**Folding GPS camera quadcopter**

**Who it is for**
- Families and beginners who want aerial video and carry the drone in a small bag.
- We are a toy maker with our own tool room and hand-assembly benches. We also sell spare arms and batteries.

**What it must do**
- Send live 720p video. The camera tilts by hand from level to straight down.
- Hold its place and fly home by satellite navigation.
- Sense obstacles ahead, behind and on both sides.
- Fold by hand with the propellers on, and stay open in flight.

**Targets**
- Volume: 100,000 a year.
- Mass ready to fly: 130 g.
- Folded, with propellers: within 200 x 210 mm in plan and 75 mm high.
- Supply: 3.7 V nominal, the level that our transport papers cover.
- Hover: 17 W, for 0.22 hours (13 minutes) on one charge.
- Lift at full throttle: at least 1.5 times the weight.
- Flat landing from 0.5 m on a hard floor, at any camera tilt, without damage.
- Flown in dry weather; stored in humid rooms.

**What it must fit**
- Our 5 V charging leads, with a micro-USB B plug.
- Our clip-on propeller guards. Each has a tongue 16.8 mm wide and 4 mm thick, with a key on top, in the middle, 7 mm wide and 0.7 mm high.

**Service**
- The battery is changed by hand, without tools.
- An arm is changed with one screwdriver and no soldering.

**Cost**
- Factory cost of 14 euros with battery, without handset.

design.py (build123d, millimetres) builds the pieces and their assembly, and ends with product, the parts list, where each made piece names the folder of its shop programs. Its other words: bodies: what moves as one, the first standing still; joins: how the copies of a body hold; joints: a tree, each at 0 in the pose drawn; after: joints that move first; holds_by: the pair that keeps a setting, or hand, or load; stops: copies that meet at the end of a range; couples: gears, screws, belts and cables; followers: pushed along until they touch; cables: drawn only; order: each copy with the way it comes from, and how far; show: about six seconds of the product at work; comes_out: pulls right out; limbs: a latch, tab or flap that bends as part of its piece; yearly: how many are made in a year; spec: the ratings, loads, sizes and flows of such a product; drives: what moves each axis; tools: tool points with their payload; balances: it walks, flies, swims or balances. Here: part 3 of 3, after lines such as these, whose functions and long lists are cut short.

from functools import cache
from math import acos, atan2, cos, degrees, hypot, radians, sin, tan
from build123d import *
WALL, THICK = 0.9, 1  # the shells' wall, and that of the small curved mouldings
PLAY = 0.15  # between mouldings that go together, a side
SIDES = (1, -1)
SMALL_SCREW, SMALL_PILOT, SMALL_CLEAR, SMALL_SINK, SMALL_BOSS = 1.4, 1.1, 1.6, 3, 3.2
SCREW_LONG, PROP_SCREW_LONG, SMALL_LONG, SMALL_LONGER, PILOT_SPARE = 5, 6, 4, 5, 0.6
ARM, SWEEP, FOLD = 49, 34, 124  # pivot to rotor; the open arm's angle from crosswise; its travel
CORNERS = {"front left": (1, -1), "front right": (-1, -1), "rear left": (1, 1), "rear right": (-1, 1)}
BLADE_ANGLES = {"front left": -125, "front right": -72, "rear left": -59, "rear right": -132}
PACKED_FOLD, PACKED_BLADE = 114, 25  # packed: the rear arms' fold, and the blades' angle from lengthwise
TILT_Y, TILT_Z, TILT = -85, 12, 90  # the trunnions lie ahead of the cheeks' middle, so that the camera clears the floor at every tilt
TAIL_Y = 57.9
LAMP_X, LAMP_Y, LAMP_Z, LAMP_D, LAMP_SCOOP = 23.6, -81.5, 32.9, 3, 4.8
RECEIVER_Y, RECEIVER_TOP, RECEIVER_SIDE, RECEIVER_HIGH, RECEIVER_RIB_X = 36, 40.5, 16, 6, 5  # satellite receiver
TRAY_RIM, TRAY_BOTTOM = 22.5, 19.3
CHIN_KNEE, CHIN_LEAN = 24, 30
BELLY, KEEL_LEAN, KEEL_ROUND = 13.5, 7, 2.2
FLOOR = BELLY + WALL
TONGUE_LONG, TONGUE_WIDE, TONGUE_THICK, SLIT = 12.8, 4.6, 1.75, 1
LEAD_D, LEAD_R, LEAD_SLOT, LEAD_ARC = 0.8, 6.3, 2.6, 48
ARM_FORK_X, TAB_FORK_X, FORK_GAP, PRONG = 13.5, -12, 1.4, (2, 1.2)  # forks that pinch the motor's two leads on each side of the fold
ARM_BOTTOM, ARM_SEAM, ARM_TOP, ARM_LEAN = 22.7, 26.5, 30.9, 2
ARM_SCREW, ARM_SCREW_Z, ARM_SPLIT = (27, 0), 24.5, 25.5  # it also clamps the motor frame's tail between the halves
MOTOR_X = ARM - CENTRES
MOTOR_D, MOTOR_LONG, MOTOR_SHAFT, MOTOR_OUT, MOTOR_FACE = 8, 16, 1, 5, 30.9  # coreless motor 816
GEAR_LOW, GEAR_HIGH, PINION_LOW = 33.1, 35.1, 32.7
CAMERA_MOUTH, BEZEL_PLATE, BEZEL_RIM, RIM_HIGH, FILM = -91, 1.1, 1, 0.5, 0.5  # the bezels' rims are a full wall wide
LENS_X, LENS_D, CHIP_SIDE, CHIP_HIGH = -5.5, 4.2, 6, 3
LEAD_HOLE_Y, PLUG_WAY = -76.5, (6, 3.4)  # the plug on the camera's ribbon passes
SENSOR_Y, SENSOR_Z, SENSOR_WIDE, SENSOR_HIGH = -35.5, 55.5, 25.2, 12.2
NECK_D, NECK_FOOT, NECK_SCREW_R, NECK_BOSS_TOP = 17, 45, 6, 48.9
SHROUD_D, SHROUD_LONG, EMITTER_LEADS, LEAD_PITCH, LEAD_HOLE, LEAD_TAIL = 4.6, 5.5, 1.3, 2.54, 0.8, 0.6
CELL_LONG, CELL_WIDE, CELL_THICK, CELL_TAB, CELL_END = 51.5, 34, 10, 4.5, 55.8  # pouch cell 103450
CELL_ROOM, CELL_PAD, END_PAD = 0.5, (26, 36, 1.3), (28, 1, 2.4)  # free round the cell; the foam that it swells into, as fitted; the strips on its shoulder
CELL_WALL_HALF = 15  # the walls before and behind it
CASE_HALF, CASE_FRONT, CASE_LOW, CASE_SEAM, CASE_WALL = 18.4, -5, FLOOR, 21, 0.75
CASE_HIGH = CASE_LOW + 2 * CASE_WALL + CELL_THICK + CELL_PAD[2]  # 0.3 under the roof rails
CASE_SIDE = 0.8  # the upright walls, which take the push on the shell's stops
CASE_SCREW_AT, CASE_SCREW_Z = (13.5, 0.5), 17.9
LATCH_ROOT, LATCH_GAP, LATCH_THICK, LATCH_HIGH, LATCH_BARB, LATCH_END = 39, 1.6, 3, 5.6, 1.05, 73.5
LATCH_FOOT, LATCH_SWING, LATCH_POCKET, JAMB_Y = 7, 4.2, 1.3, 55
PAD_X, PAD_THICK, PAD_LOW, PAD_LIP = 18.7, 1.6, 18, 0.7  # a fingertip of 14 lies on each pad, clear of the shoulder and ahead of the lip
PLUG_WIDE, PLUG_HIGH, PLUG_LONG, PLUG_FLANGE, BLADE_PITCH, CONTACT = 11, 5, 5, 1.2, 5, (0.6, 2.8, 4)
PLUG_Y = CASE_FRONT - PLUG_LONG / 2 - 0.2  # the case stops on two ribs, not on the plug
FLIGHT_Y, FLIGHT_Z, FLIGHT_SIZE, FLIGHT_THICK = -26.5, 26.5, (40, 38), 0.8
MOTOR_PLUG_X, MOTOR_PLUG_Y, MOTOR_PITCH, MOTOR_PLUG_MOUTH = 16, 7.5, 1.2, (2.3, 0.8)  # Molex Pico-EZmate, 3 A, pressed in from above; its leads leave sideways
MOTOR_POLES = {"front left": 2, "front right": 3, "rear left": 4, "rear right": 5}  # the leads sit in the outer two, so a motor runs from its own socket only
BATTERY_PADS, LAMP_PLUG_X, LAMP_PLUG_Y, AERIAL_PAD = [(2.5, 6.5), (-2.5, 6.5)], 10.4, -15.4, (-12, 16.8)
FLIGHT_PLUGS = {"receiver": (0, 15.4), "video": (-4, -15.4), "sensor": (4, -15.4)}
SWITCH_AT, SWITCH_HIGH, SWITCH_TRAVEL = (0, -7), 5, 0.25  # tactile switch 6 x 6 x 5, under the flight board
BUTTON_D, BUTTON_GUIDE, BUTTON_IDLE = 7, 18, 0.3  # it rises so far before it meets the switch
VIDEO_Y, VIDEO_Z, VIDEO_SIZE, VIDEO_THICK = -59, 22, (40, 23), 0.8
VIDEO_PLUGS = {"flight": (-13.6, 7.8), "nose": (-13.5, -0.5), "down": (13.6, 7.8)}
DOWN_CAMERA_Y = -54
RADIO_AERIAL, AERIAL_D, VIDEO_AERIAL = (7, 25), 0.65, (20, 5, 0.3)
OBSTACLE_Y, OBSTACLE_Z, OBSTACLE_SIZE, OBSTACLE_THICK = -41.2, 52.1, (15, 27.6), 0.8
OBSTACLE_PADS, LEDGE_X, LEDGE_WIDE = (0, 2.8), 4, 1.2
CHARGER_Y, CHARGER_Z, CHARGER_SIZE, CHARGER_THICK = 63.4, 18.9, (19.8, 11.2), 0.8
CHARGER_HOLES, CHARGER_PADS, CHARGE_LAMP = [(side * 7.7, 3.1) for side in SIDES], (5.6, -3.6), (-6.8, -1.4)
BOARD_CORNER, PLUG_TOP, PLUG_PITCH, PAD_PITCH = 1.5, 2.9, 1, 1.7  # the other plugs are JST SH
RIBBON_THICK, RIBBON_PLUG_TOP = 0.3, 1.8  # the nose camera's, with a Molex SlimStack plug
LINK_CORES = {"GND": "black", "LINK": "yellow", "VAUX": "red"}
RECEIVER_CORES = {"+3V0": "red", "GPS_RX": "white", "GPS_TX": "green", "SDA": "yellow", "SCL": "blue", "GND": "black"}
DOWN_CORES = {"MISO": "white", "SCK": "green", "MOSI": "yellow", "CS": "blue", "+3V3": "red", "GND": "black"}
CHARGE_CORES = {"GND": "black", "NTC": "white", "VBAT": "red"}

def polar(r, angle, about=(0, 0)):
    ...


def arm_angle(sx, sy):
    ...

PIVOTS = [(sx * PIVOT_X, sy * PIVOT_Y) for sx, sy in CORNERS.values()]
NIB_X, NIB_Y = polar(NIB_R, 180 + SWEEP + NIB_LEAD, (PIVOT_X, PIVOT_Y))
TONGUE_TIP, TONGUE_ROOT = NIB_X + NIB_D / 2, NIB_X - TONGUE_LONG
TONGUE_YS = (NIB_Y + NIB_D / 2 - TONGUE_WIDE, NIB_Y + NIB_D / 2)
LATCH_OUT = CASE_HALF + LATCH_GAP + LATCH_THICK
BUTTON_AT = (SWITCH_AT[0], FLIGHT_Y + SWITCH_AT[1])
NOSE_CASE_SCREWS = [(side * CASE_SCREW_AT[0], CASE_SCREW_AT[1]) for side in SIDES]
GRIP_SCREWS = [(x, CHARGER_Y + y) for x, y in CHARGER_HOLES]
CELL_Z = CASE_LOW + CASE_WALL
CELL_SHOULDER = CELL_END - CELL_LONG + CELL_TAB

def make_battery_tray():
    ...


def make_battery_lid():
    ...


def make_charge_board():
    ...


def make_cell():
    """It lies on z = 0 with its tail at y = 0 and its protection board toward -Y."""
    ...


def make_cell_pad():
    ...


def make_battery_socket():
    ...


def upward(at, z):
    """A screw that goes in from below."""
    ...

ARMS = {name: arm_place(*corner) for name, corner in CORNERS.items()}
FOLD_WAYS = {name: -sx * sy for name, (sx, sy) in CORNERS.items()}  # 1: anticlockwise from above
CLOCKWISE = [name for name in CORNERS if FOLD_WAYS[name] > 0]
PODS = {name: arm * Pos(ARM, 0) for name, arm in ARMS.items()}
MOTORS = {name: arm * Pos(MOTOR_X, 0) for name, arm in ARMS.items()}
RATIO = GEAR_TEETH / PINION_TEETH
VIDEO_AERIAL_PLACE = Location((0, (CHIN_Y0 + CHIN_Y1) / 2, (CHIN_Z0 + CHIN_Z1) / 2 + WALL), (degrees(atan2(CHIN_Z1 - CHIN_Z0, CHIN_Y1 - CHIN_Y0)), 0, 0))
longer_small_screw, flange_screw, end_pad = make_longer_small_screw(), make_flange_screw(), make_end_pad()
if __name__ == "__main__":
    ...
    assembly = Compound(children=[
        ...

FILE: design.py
        Location((0, CASE_FRONT + PLUG_LONG / 2, CASE_SEAM)) * make_battery_socket(),  # Battery socket-1
        Location() * make_battery_tray(),  # Battery tray-1
        Location() * make_battery_lid(),  # Battery lid-1
        Location((0, CELL_END, CELL_Z)) * make_cell(),  # Cell-1
        Location((0, (CELL_SHOULDER + CELL_END) / 2, CELL_Z + CELL_THICK)) * make_cell_pad(),  # Cell pad-1
        *[Location((0, CELL_SHOULDER, CELL_Z + CELL_THICK / 2 + way * (CELL_THICK - END_PAD[2] - 0.4) / 2)) * end_pad for way in SIDES],  # End pad
        Location((0, CHARGER_Y, CHARGER_Z)) * make_charge_board(),  # Charge board-1
        *[upward(at, CASE_SCREW_Z) * longer_small_screw for at in NOSE_CASE_SCREWS + GRIP_SCREWS],  # Battery screw
    ])


NUMBERS = {name: k + 1 for k, name in enumerate(CORNERS)}
PROPELLERS = {"front left": "Propeller CW-1", "rear right": "Propeller CW-2", "front right": "Propeller CCW-1", "rear left": "Propeller CCW-2"}
BOTTOMS = dict(zip(CORNERS, ("Arm bottom-1", "Arm bottom-2", "Rear arm bottom-1", "Rear arm bottom-2")))
ABOVE, BELOW, AHEAD, BEHIND = [0, 0, 1], [0, 0, -1], [0, -1, 0], [0, 1, 0]


def copies(piece, *numbers):
    return [f"{piece}-{n}" for n in numbers]


def pair(piece, n):
    return copies(piece, 2 * n - 1, 2 * n)


def made(folder, material, finish):
    return {"folder": folder, "material": material, "finish": finish}


def put(names, way=None, travel=None):
    step = {"put": [names] if isinstance(names, str) else names}
    return {**step, "from": way, "travel": travel} if way else step


def arm_steps(name, n):
    motor = [put([f"Motor can-{n}", f"Motor shaft-{n}"]), put(f"Pinion-{n}", ABOVE, 6)]
    drive = [
        put(f"Motor frame-{n}"), put(f"Bush-{2 * n - 1}", ABOVE, 5), put(f"Bush-{2 * n}", BELOW, 5),
        {"group": f"motor {n}", "steps": motor}, put(f"@motor {n}", BELOW, 18),
        put(f"Rotor shaft-{n}", BELOW, 24), put(f"Main gear-{n}", ABOVE, 10),
    ]
    arm = [
        put(BOTTOMS[name]), {"group": f"drive {n}", "steps": drive}, put(f"@drive {n}", ABOVE, 15), put(pair("Frame screw", n), BELOW, 25),
        put(f"Arm top-{n}", ABOVE, 25), put(f"Arm screw-{n}", BELOW, 10), put(f"Gear cap-{n}", ABOVE, 18),
    ]
    return [{"group": f"{name} arm", "steps": arm}, put(f"@{name} arm", ABOVE, 32)]


def turn_to(name, angle):
    """The shortest turn that lays a propeller at that angle from +X, with its arm open."""
    return (angle - BLADE_ANGLES[name] + 90) % 180 - 90


def fold_joint(name, n):
    sx, sy = CORNERS[name]
    other = next(key for key, corner in CORNERS.items() if corner == (sx, -sy))
    clear = {f"{name} rotor": turn_to(name, arm_angle(sx, sy)), f"{other} rotor": turn_to(other, 90 - sx * (90 - sy * 15))}
    return {"name": f"{name} fold", "type": "hinge", "on": "body", "moves": f"{name} arm", "at": [*PIVOTS[n - 1], ARM_SEAM], "axis": [0, 0, FOLD_WAYS[name]],
            "range": [0, FOLD], "after": clear, "holds_by": [f"{name} detent", BOTTOMS[name]]}


def detent(name):
    sx, sy = CORNERS[name]
    xs, ys = sorted([sx * TONGUE_ROOT, sx * (TONGUE_TIP + 0.2)]), sorted([sy * (TONGUE_YS[0] - 0.2), sy * (TONGUE_YS[1] + 0.2)])
    return {"name": f"{name} detent", "of": "Lower shell-1", "box": [[xs[0], ys[0], TRAY_BOTTOM - 0.2], [xs[1], ys[1], ARM_BOTTOM + 1.2]],
            "at": [sx * TONGUE_ROOT, sy * NIB_Y, TRAY_BOTTOM + TONGUE_THICK / 2], "axis": [0, sx, 0], "range": [0, 4]}


def latch(name, side):
    xs = sorted([side * (CASE_HALF + PLAY), side * (LATCH_OUT + 2)])
    return {"name": name, "of": "Battery lid-1", "box": [[xs[0], LATCH_ROOT, PAD_LOW - 0.5], [xs[1], LATCH_END + 1, CASE_HIGH]],
            "at": [side * (LATCH_OUT - LATCH_THICK / 2), LATCH_ROOT, CASE_SEAM], "axis": [0, 0, side], "range": [0, LATCH_SWING]}


def rotors(turns, folded=False):
    """After so many turns the blades of each side lie parallel, and they stay so while the arms fold."""
    move = {}
    for name, (sx, sy) in CORNERS.items():
        fold = folded * (FOLD if sy < 0 else PACKED_FOLD)
        move[f"{name} fold"] = fold
        move[f"{name} rotor"] = turn_to(name, 90 + sx * PACKED_BLADE) - FOLD_WAYS[name] * (360 * turns + fold)
    return move


def cable(d, colour, *points):
    return {"d": d, "finish": f"{colour} plastic", "through": [[p[0], *map(list, p[1:])] if isinstance(p[0], str) else ["body", *map(list, p)] for p in points]}


def loom(d, cores, *points, spread=(None, PLUG_PITCH)):
    """A flat lead: its cores lie side by side along X, and spread to these pitches at its first and last point."""
    pitches, leads = [spread[0] or d + 0.1, *[d + 0.1] * (len(points) - 2), spread[1]], []
    for k, colour in enumerate(cores.values()):
        shifts = [(k - (len(cores) - 1) / 2) * pitch for pitch in pitches]
        leads.append(cable(d, colour, *[(*p[:-2], Vector(p[-2]) + Vector(shift, 0, 0), p[-1]) for p, shift in zip(points, shifts)]))
    return leads


def on_flight_board(at, high=0):
    return (at[0], FLIGHT_Y + at[1], FLIGHT_Z + high)


def on_video_board(at, high=PLUG_TOP):
    return (at[0], VIDEO_Y + at[1], VIDEO_Z + VIDEO_THICK + high)


def flight_plug(name):
    return on_flight_board(FLIGHT_PLUGS[name], FLIGHT_THICK + PLUG_TOP)


def motor_pin(name, side, x=MOTOR_PLUG_X):
    sx, sy = CORNERS[name]
    return (sx * x, sy * (MOTOR_PLUG_Y + side * (MOTOR_POLES[name] - 1) * MOTOR_PITCH / 2))


def motor_lead(name, pole):
    """Down from the motor, up the foot, along the arm, through the root's floor into the tab, and up past the flight board's edge to its plug, where plus is pin 1 for every motor."""
    sx, sy = CORNERS[name]
    place, way = ARMS[name], FOLD_WAYS[name]
    e = pole * way * LEAD_D / 2
    rear, up_x, tray = MOTOR_FACE - MOTOR_LONG, MOTOR_X - MOTOR_D / 2 - 0.55, TRAY_BOTTOM + WALL + 0.9

    def on(body, x, y, z, *heading):
        return (body, (place * Pos(x, way * y, z)).position, (Rot(0, 0, arm_angle(sx, sy)) * Pos(heading[0], way * heading[1], heading[2])).position)

    arm, r = f"{name} arm", LEAD_R + e
    points = [
        on(arm, MOTOR_X + 1.5, e, rear + 0.4, 0, 0, -1), on(arm, MOTOR_X - 1.5, e, rear - 3, -1, 0, 0), on(arm, up_x, e, rear, 0, 0, 1),
        on(arm, up_x, e, ARM_BOTTOM - 2, 0, 0, 1), on(arm, up_x - 2, e - 2, ARM_BOTTOM + 1.5, -1, -1, 0.4), on(arm, ARM_SCREW[0], e - 3.5, ARM_BOTTOM + 1.8, -1, 0, 0),
        on(arm, ARM_FORK_X, e, ARM_SEAM - 1, -1, 0, 0), on(arm, r + 1, e - 0.8, ARM_BOTTOM + 1.9, -0.8, 0.3, -0.5), on(arm, *polar(r, 26), tray + 0.4, -0.45, 0.9, -0.3),
        on("body", *polar(r, 95), tray, -1, 0, 0), on("body", TAB_FORK_X - 2, r, tray, -1, 0, 0),
    ]
    out, high = MOTOR_PLUG_MOUTH
    x, y, z = on_flight_board(motor_pin(name, pole * way, MOTOR_PLUG_X + out), FLIGHT_THICK + high)
    beside = sx * (FLIGHT_SIZE[0] / 2 + 1.4)
    if sy < 0:
        points += [((sx * (27 + e), -41.5 + 2 * e, tray + 0.3), (-sx, 0.9, 0.1)), ((beside + sx, y - 1, z - 3), (-sx * 0.3, 0.3, 1))]
    else:
        run = sx * (CASE_HALF + 1.4 + e)
        points += [((sx * (25.6 + e), 36 - e, tray + 1.4), (-sx * 0.6, -1, 0.15)), ((run, 23, CASE_SEAM + 3.5), (0, -1, 0)), ((run, -7, CASE_SEAM + 1.5), (0, -1, -0.1)), ((beside, y + 1, z - 3), (sx * 0.1, -0.5, 1))]
    colours = ("white", "black") if name in CLOCKWISE else ("red", "blue")  # red and blue mark a clockwise motor, whose rotor turns the other way
    return cable(LEAD_D, colours[pole < 0], *points, ((x, y, z), (-sx, 0, 0)))


def lamp_lead(side, pole):
    start, end = (side * LAMP_X + pole * LEAD_PITCH / 2, LAMP_Y + 5, LAMP_Z), (side * LAMP_PLUG_X + pole * PLUG_PITCH / 2, LAMP_PLUG_Y)
    return cable(0.6, "red" if pole > 0 else "black", (start, BEHIND), ((side * 18.5 + pole, -66, LAMP_Z + 1.5), (-side * 0.4, 1, 0)), (on_flight_board(end, FLIGHT_THICK + PLUG_TOP), BELOW))


def charge_lead(k, net):
    """From the cell's protection board, along the groove that its round edge leaves in the lid's corner, to the charge board."""
    x, z = CASE_HALF - CASE_SIDE - 0.6 - (k == 0) * 0.6, CASE_HIGH - CASE_WALL - 0.6 - (k == 2) * 0.6
    pad = (CHARGER_PADS[0] + (k - 1) * PAD_PITCH, CHARGER_Y + CHARGER_PADS[1], CHARGER_Z + CHARGER_THICK)
    points = [((8 + k, CELL_END - CELL_LONG + 2, CELL_Z + CELL_THICK / 2 + 1.8), ABOVE), ((x - 2, CELL_SHOULDER - 4, z - 0.5), (1, 0.3, 0.3)), ((x, CELL_SHOULDER + 1, z), BEHIND),
              ((x, CELL_END - 3.5, z), BEHIND), ((CELL_WALL_HALF - 3, CELL_END + 2, CASE_HIGH - 1.8 - 0.65 * k), (-1, 0.35, -0.1)), (pad, BELOW)]
    return cable(0.6, CHARGE_CORES[net], *[("battery", *point) for point in points])


ORANGE, BLACK, GREY = "#ff6000 plastic", "#1f2023 plastic", "#66757f paint"
MOTOR = ("coreless motor 8 x 16, knurled shaft 1, 3.7 V, 52000 rpm, 2.2 A, with leads and Molex Pico-EZmate plug; "
         "two clockwise (red and blue leads; front right, rear left) and two anticlockwise (white and black; front left, rear right); "
         "plug of 2 poles front left, 3 front right, 4 rear left and 5 rear right, with the leads in its outer poles")
SWITCH = "tactile switch 6 x 6 x 5, surface mount, 1.6 N"
CONNECTOR = "battery connector, 2 blades at 5 mm, 15 A"
ALL = (1, 2, 3, 4)

product = {
    "name": "Folding camera quadcopter",
    "yearly": 100000,
    "pieces": {
        "Lower shell": made("lower_shell", "ABS", BLACK),
        "Top shell": made("top_shell", "ABS", ORANGE),
        "Nose panel": made("nose_panel", "ABS", ORANGE),
        "Power button": made("power_button", "ABS", BLACK),
        "Arm bottom": made("arm_bottom", "ABS", BLACK),
        "Rear arm bottom": made("rear_arm_bottom", "ABS", BLACK),
        "Arm top": made("arm_top", "ABS", BLACK),
        "Gear cap": made("gear_cap", "ABS", BLACK),
        "Motor frame": made("motor_frame", "PP-GF30", BLACK),  # it takes up no water, so the motor's grip and the gears' centres hold
        "Pinion": made("pinion", "PA6", "white plastic"),
        "Main gear": made("main_gear", "acetal (POM)", "#dedbd4 plastic"),
        "Rotor shaft": made("rotor_shaft", "stainless steel 420", "steel"),
        "Propeller CW": made("propeller_cw", "PP", "#303236 plastic"),
        "Propeller CCW": made("propeller_ccw", "PP", "#303236 plastic"),
        "Yoke top": made("yoke_top", "ABS", BLACK),
        "Yoke bottom": made("yoke_bottom", "ABS", BLACK),
        "Camera housing": made("camera_housing", "ABS", BLACK),
        "Camera bezel": made("camera_bezel", "ABS", "#e4e4e6 plastic"),
        "Camera face": made("camera_face", "PC", "#2a2b2e plastic"),
        "Sensor front": made("sensor_front", "ABS", GREY),
        "Sensor rear": made("sensor_rear", "ABS", GREY),
        "Sensor bezel": made("sensor_bezel", "ABS", "#e4e4e6 plastic"),
        "Sensor face": made("sensor_face", "PC", "#4a2a28 plastic"),
        "Battery tray": made("battery_tray", "PP", BLACK),
        "Battery lid": made("battery_lid", "PP", BLACK),
        "Flight board": made("flight_board", "FR4", "green"),
        "Video board": made("video_board", "FR4", "green"),
        "Obstacle board": made("obstacle_board", "FR4", "green"),
        "Charge board": made("charge_board", "FR4", "green"),
        "Motor can": {"bought": MOTOR, "material": "steel, nickel plated", "finish": "nickel", "grams": 3.2},
        "Motor shaft": {"bought": MOTOR, "material": "stainless steel", "finish": "steel", "grams": 0.15},
        "Bush": {"bought": "sintered bronze bush 2 x 4 x 2", "material": "sintered bronze, oil-soaked", "finish": "bronze", "grams": 0.12},
        "Cell": {"bought": "lithium polymer pouch cell 103450, 3.7 V, 1800 mAh, 10C, with protection board and thermistor", "material": "foil pouch, lithium polymer", "finish": "silver foil", "grams": 35},
        "Cell pad": {"bought": "self-adhesive soft polyurethane foam pad 26 x 36 x 2", "material": "foam", "finish": "black foam", "grams": 0.06},
        "End pad": {"bought": "self-adhesive EVA foam strip 28 x 2.4 x 1", "material": "foam", "finish": "black foam", "grams": 0.01},
        "Barometer foam": {"bought": "self-adhesive open-cell foam cap 4.4 x 4 x 4", "material": "foam", "finish": "black foam", "grams": 0.01},
        "Battery plug": {"bought": f"{CONNECTOR}, plug", "material": "PA6 and brass", "finish": "black plastic", "grams": 0.5},
        "Battery socket": {"bought": f"{CONNECTOR}, socket", "material": "PA6 and brass", "finish": "black plastic", "grams": 0.5},
        "Switch body": {"bought": SWITCH, "material": "pa6", "finish": "black plastic", "grams": 0.25},
        "Switch button": {"bought": SWITCH, "material": "pom", "finish": "grey plastic", "grams": 0.03},
        "Camera module": {"bought": "camera module 6 x 6, 720p at 25 frames a second, JPEG encoder on the sensor, 8-bit parallel port at 3.3 V, 2.8 V and 1.5 V 80 mA, with ribbon and 24-pole plug",
                          "material": "plastic and glass", "finish": "black plastic", "grams": 0.3},
        "Downward camera": {"bought": "optical flow camera module 6 x 6, SPI, 3.3 V 20 mA, with six-core lead and JST SH plug", "material": "plastic and glass", "finish": "black plastic", "grams": 0.3},
        "Satellite receiver": {"bought": "GPS receiver module 16 x 16 with ceramic patch and compass, 3 V 30 mA", "material": "ceramic and FR4", "finish": "#c9b79a plastic", "grams": 3},
        "Radio aerial": {"bought": "wire aerial 31 mm, 2.4 GHz", "material": "tinned copper", "finish": "white plastic", "grams": 0.05},
        "Video aerial": {"bought": "self-adhesive foil aerial 20 x 5, 2.4 GHz, with coaxial lead and MHF III plug", "material": "copper on polyimide", "finish": "black plastic", "grams": 0.15},
        "Lamp": {"bought": "LED 3", "finish": "#e8909a plastic"},
        "Emitter": {"bought": "LED 3 mm, 940 nm, 1.3 V 0.03 W, in a black shroud", "material": "epoxy", "finish": "black plastic", "grams": 0.15},
        "Infrared receiver": {"bought": "infrared receiver 5 mm, 38 kHz, 940 nm, with band-pass and gain control, black dome, 3 leads, 2.7 to 5.5 V", "material": "epoxy", "finish": "#120d10 plastic", "grams": 0.25},
        "Friction ring": {"bought": "ORING 3.5x1"},
        "Board ring": {"bought": "ORING 2.5x1"},
        **{name: {"bought": "TAPPING 1.7x5"} for name in ("Pivot screw", "Shell screw")},
        **{name: {"bought": "TAPPING 1.4x5"} for name in ("Arm screw", "Battery screw")},
        "Flight board screw": {"bought": "thread-forming screw 1.4 x 5, pan head with a 4.5 flange", "material": "steel", "finish": "zinc steel",
                               "threads": [{"male": True, "d": SMALL_SCREW, "pitch": -0.45, "from": [0, 0, 0], "to": [0, 0, -SMALL_LONGER]}]},
        **{name: {"bought": "TAPPING 1.4x4"} for name in ("Frame screw", "Neck screw", "Video board screw")},
        **{name: {"bought": "TAPPING 1.7x6", "finish": "blackened steel"} for name in ("Propeller screw", "Yoke screw")},
        "Cheek screw": {"bought": "TAPPING 1.4x4", "finish": "blackened steel"},
    },
    "bodies": {
        "body": ["Lower shell-1"],
        **{f"{name} arm": [BOTTOMS[name], *(f"{piece}-{n}" for piece in ("Arm top", "Arm screw", "Gear cap", "Motor frame", "Motor can")), *pair("Frame screw", n), *pair("Bush", n)] for name, n in NUMBERS.items()},
        **{f"{name} rotor": [f"Main gear-{n}", f"Rotor shaft-{n}", PROPELLERS[name], f"Propeller screw-{n}"] for name, n in NUMBERS.items()},
        **{f"{name} motor": [f"Motor shaft-{n}", f"Pinion-{n}"] for name, n in NUMBERS.items()},
        "camera": ["Camera housing-1", "Camera bezel-1", "Camera face-1", "Camera module-1", *copies("Friction ring", 1, 2)],
        "battery": ["Battery tray-1", "Battery lid-1", "Cell-1", "Cell pad-1", *copies("End pad", 1, 2), "Battery socket-1", "Charge board-1", *copies("Battery screw", *ALL)],
        "button": ["Power button-1"],
        "plunger": ["Switch button-1"],
    },
    "joins": [
        *[join for n in ALL for join in (
            [f"Motor can-{n}", f"Motor frame-{n}", "press"], [f"Pinion-{n}", f"Motor shaft-{n}", "press"], [f"Main gear-{n}", f"Rotor shaft-{n}", "press"],
            *[[bush, f"Motor frame-{n}", "press"] for bush in pair("Bush", n)], [f"Gear cap-{n}", f"Arm top-{n}", "snap"], [f"Emitter-{n}", "Obstacle board-1", "solder"],
        )],
        *[[lamp, "Nose panel-1", "glue"] for lamp in copies("Lamp", 1, 2)],
        ["Infrared receiver-1", "Obstacle board-1", "solder"], ["Switch body-1", "Flight board-1", "solder"], ["Radio aerial-1", "Flight board-1", "solder"],
        ["Camera bezel-1", "Camera housing-1", "glue"], ["Camera face-1", "Camera bezel-1", "glue"], ["Camera module-1", "Camera bezel-1", "glue"], ["Downward camera-1", "Lower shell-1", "glue"],
        ["Sensor front-1", "Sensor rear-1", "glue"], ["Sensor bezel-1", "Sensor front-1", "glue"], ["Sensor face-1", "Sensor bezel-1", "glue"],
        ["Satellite receiver-1", "Top shell-1", "glue"], ["Battery plug-1", "Lower shell-1", "glue"], ["Video aerial-1", "Lower shell-1", "glue"],
        *[[pad, "Cell-1", "glue"] for pad in ["Cell pad-1", *copies("End pad", 1, 2)]], ["Barometer foam-1", "Flight board-1", "glue"],
    ],
    "joints": [
        *[fold_joint(name, n) for name, n in NUMBERS.items()],  # the rear arms click in at PACKED_FOLD, where the blades meet
        *[{"name": f"{name} {part}", "type": "hinge", "on": f"{name} arm", "moves": f"{name} {part}", "at": [*places[name].position][:2] + [GEAR_LOW], "axis": ABOVE}
          for name in CORNERS for part, places in (("rotor", PODS), ("motor", MOTORS))],
        {"name": "camera tilt", "type": "hinge", "on": "body", "moves": "camera", "at": [0, TILT_Y, TILT_Z], "axis": [1, 0, 0], "range": [0, TILT], "holds_by": ["Friction ring-1", "Yoke top-1"]},
        {"name": "battery", "type": "slide", "on": "body", "moves": "battery", "at": [0, TAIL_Y, CASE_SEAM], "axis": BEHIND, "range": [0, 66], "comes_out": True,
         "after": {"left latch": LATCH_SWING, "right latch": LATCH_SWING}, "holds_by": ["Battery lid-1", "Lower shell-1"]},
        {"name": "power", "type": "slide", "on": "body", "moves": "button", "at": [*BUTTON_AT, BELLY], "axis": ABOVE, "range": [0, BUTTON_IDLE + SWITCH_TRAVEL]},
        {"name": "switch", "type": "slide", "on": "body", "moves": "plunger", "at": [*BUTTON_AT, FLIGHT_Z], "axis": ABOVE, "range": [0, SWITCH_TRAVEL]},
    ],
    "limbs": [*[detent(name) for name in CORNERS], latch("left latch", 1), latch("right latch", -1)],
    "followers": [
        *[{"joint": f"{name} detent", "between": [f"{name} detent", BOTTOMS[name]], "toward": -1} for name in CORNERS],
        {"joint": "switch", "between": ["Switch button-1", "Power button-1"], "toward": -1},
    ],
    "stops": [
        *[{"joint": f"{name} fold", "at": at, "between": [BOTTOMS[name], "Lower shell-1"]} for name in CORNERS for at in (0, FOLD)],
        {"joint": "camera tilt", "at": 0, "between": ["Camera housing-1", "Yoke bottom-1"]},
        {"joint": "camera tilt", "at": TILT, "between": ["Camera housing-1", "Yoke top-1"]},
        {"joint": "battery", "at": 0, "between": ["Battery tray-1", "Lower shell-1"]},
        {"joint": "power", "at": 0, "between": ["Power button-1", "Lower shell-1"]},
        {"joint": "switch", "at": SWITCH_TRAVEL, "between": ["Switch button-1", "Switch body-1"]},
    ],
    "couples": [{"follows": f"{name} motor", "drive": f"{name} rotor", "ratio": -RATIO, "between": [f"Pinion-{n}", f"Main gear-{n}"]} for name, n in NUMBERS.items()],
    # The motor gives 0.68 mN m an ampere. Through 69:11 at 90%, 1.4 A holds a hover at 4,700 rpm, and 2.2 A lifts 62 g a rotor at 6,000 rpm.
    "drives": [{"joint": f"{name} rotor", "by": [f"Motor can-{n}", f"Motor shaft-{n}"], "rated": 0.005, "peak": 0.008, "speed": 36000} for name, n in NUMBERS.items()],
    "tools": [{"on": "Camera housing-1", "at": [LENS_X, CAMERA_MOUTH - BEZEL_PLATE, TILT_Z], "payload_kg": 0}],
    "balances": True,
    # Rails: VBAT, 3.7 V from the cell through the blade connector, 4.5 A in a hover and 9.5 A at most; VAUX, switched from it, 850 mA at most;
    # +3V0 on the flight board, 150 mA, off with the drone; +3V3 on the video board, 600 mA, from a regulator behind a boost converter that holds 3.8 V however the cell sags,
    # and from it +2V8 and +1V5 for the nose camera; VBUS, 5 V from a USB lead into the cassette, which charges the cell at 0.5 A and reads its thermistor by three cores.
    # Motors: one low-side transistor (20 A), one flyback diode and one 20 milliohm shunt each, on the flight board; two 0.8 mm leads and a 3 A plug each, of 2 to 5 poles, all with plus on pin 1 and minus on the last.
    # An amplifier on +3V0 reads each shunt (0.4 V an ampere); by it the controller holds each motor to 2.2 A, and stops all four when one stays blocked for 0.2 s, or draws no current before take-off.
    # Nose lamps: one transistor on the flight board; two leads and a plug each.
    # Gyro, accelerometer, barometer and radio lie on the flight board; the radio has a wire aerial.
    # Satellite receiver and compass: +3V0, serial and I2C, by a six-core lead. Obstacle board: VAUX and one-wire serial, by a three-core lead down the neck.
    # Video board: VAUX and one-wire serial, by a three-core lead; the nose camera has a ribbon to it (parallel port), the downward one six cores (SPI), and its Wi-Fi module a foil aerial.
    # Stop: the power button toggles a flip-flop that switches +3V0 off without the controller's help; every gate then falls, and the drone draws a few microamperes.
    # The handset's stop command turns all four transistors off; drawing the battery cuts everything.
    "cables": [
        *[motor_lead(name, pole) for name in CORNERS for pole in SIDES],
        *[lamp_lead(side, pole) for side in SIDES for pole in SIDES],
        *[cable(1.5, colour, ((x, PLUG_Y - PLUG_LONG / 2, CASE_SEAM), AHEAD), (on_flight_board((x, y)), ABOVE)) for (x, y), colour in zip(BATTERY_PADS, ("red", "black"))],
        *[cable(1.5, colour, ("battery", (x, CELL_END - CELL_LONG, CELL_Z + CELL_THICK / 2), AHEAD), ("battery", (x, CASE_FRONT + PLUG_LONG, CELL_Z + CELL_THICK / 2), AHEAD))
          for (x, y), colour in zip(BATTERY_PADS, ("red", "black"))],
        *[charge_lead(k, net) for k, net in enumerate(CHARGE_CORES)],
        # the receiver's and the obstacle head's leads lie in loops, so that the top shell is laid beside the body while they are plugged
        *loom(0.6, RECEIVER_CORES, ((0, RECEIVER_Y - RECEIVER_SIDE / 2 + 1.5, RECEIVER_TOP - 4.4), AHEAD), ((0, 17, 42.5), AHEAD), ((0, -6, 43), AHEAD), ((0, -8.3, 40.7), BELOW), ((0, -6, 38.4), BEHIND),
              ((0, 16, 38.4), BEHIND), ((0, 18.3, 36.1), BELOW), ((0, 16, 33.8), AHEAD), ((0, -7.5, 33.8), AHEAD), (flight_plug("receiver"), BELOW)),
        *loom(0.7, LINK_CORES, (flight_plug("video"), ABOVE), ((-8, -47, 35.5), (-0.3, -1, 0)), (on_video_board(VIDEO_PLUGS["flight"]), BELOW), spread=(PLUG_PITCH, PLUG_PITCH)),
        *loom(0.7, LINK_CORES, ((0, OBSTACLE_Y + OBSTACLE_PADS[1], OBSTACLE_Z), BELOW), ((0, SENSOR_Y - 1, NECK_FOOT - 1), BELOW),
              ((1, -31, 40.5), BEHIND), ((2, -21, 40.5), BEHIND), ((2.5, -18, 37.5), BELOW), ((3, -21, 34.5), AHEAD), ((4, -38, 34.5), AHEAD), (flight_plug("sensor"), BELOW), spread=(PAD_PITCH, PLUG_PITCH)),
        cable(RIBBON_THICK, "orange", ("camera", (LENS_X, CAMERA_MOUTH + CHIP_HIGH, TILT_Z), BEHIND), ("camera", (0, TILT_Y + 7.6, TILT_Z + 2.6), (0, 1, 0.3)),
              ((0, LEAD_HOLE_Y, CHIN_KNEE + 1), ABOVE), ((-7, -71, 30), (-0.8, 1, 0)), (on_video_board(VIDEO_PLUGS["nose"], RIBBON_PLUG_TOP), (0, 1, -0.2))),
        *loom(0.4, DOWN_CORES, ((0, DOWN_CAMERA_Y, FLOOR + CHIP_HIGH), ABOVE), ((4, -50.5, 19.8), (0.7, 1, 0)), ((9, -46.3, VIDEO_Z + 1), (0.3, 0, 1)), ((12.5, -48.5, 29), (0.3, -1, 0)),
              (on_video_board(VIDEO_PLUGS["down"]), BELOW)),
        cable(0.8, "grey", ((4.5, VIDEO_Y + 2, VIDEO_Z + VIDEO_THICK + 2), ABOVE), ((6, -70, 29.5), AHEAD), ((VIDEO_AERIAL_PLACE * Pos(7, 0, VIDEO_AERIAL[2])).position, (0, -1, -1))),
    ],
    "order": [
        put("Lower shell-1"),
        put(["Power button-1", "Downward camera-1", "Video aerial-1"], ABOVE, 22),
        put("Video board-1", ABOVE, 15), put(copies("Video board screw", 1, 2), ABOVE, 20),
        put(copies("Board ring", *ALL), ABOVE, 10),
        {"group": "flight board", "steps": [put("Flight board-1"), put(["Switch body-1", "Switch button-1"], BELOW, 5), put(["Radio aerial-1", "Barometer foam-1"], ABOVE, 6)]},
        put("Battery plug-1", ABOVE, 15), put("@flight board", ABOVE, 15),  # their two leads are soldered on the bench, and they go down together; all other leads are plugged from above
        put(copies("Board ring", 5, 6, 7, 8), ABOVE, 5), put(copies("Flight board screw", *ALL), ABOVE, 15),
        *[step for name, n in NUMBERS.items() for step in arm_steps(name, n)],
        {"group": "nose", "steps": [put("Nose panel-1"), put(copies("Lamp", 1, 2), BEHIND, 8)]},
        put("@nose", ABOVE, 10),
        {"group": "yoke", "steps": [
            put("Yoke bottom-1"),
            {"group": "camera", "steps": [
                put("Camera bezel-1"), put("Camera module-1", BEHIND, 5), put("Camera face-1", AHEAD, 3), put("Camera housing-1", BEHIND, 6),
                put("Friction ring-1", [1, 0, 0], 6), put("Friction ring-2", [-1, 0, 0], 6),
            ]},
            put("@camera", ABOVE, 18), put("Yoke top-1", ABOVE, 12), put(copies("Cheek screw", 1, 2), ABOVE, 12),
        ]},
        put("@yoke", BELOW, 12), put(copies("Yoke screw", 1, 2), BELOW, 12),
        {"group": "top", "steps": [
            put("Top shell-1"), put("Satellite receiver-1", BELOW, 18),
            {"group": "obstacle head", "steps": [
                put("Sensor rear-1"),
                {"group": "obstacle board", "steps": [put("Obstacle board-1"), put([*copies("Emitter", *ALL), "Infrared receiver-1"], ABOVE, 6)]},
                put("@obstacle board", AHEAD, 12), put("Sensor front-1", AHEAD, 24), put("Sensor bezel-1", AHEAD, 5), put("Sensor face-1", AHEAD, 3),
            ]},
            put("@obstacle head", ABOVE, 6), put(copies("Neck screw", 1, 2), BELOW, 25),
        ]},
        put("@top", ABOVE, 25), put([*copies("Pivot screw", *ALL), *copies("Shell screw", 1, 2)], BELOW, 20),
        put(list(PROPELLERS.values()), ABOVE, 10), put(copies("Propeller screw", *ALL), ABOVE, 15),
        {"group": "battery", "steps": [
            put("Battery tray-1"),
            {"group": "cell", "steps": [put("Cell-1"), put("Cell pad-1", ABOVE, 8), put(copies("End pad", 1, 2), AHEAD, 6)]},
            put("@cell", ABOVE, 10), put(["Battery socket-1", "Charge board-1"], ABOVE, 10), put("Battery lid-1", ABOVE, 12), put(copies("Battery screw", *ALL), BELOW, 10),
        ]},
        put("@battery", BEHIND, 66),
    ],
    "show": [
        {"move": {**rotors(2), "camera tilt": 75}, "seconds": 1.5, "steady": True},
        {"move": {**rotors(4), "camera tilt": 0}, "seconds": 1.5, "steady": True},
        {"move": rotors(4, folded=True), "seconds": 1.6},
        {"move": rotors(4), "seconds": 1.6},
    ],
    "spec": {"size": [None, None, 60], "grams": 130, "volts": 3.7, "watts": 17, "run_hours": 0.22},
}
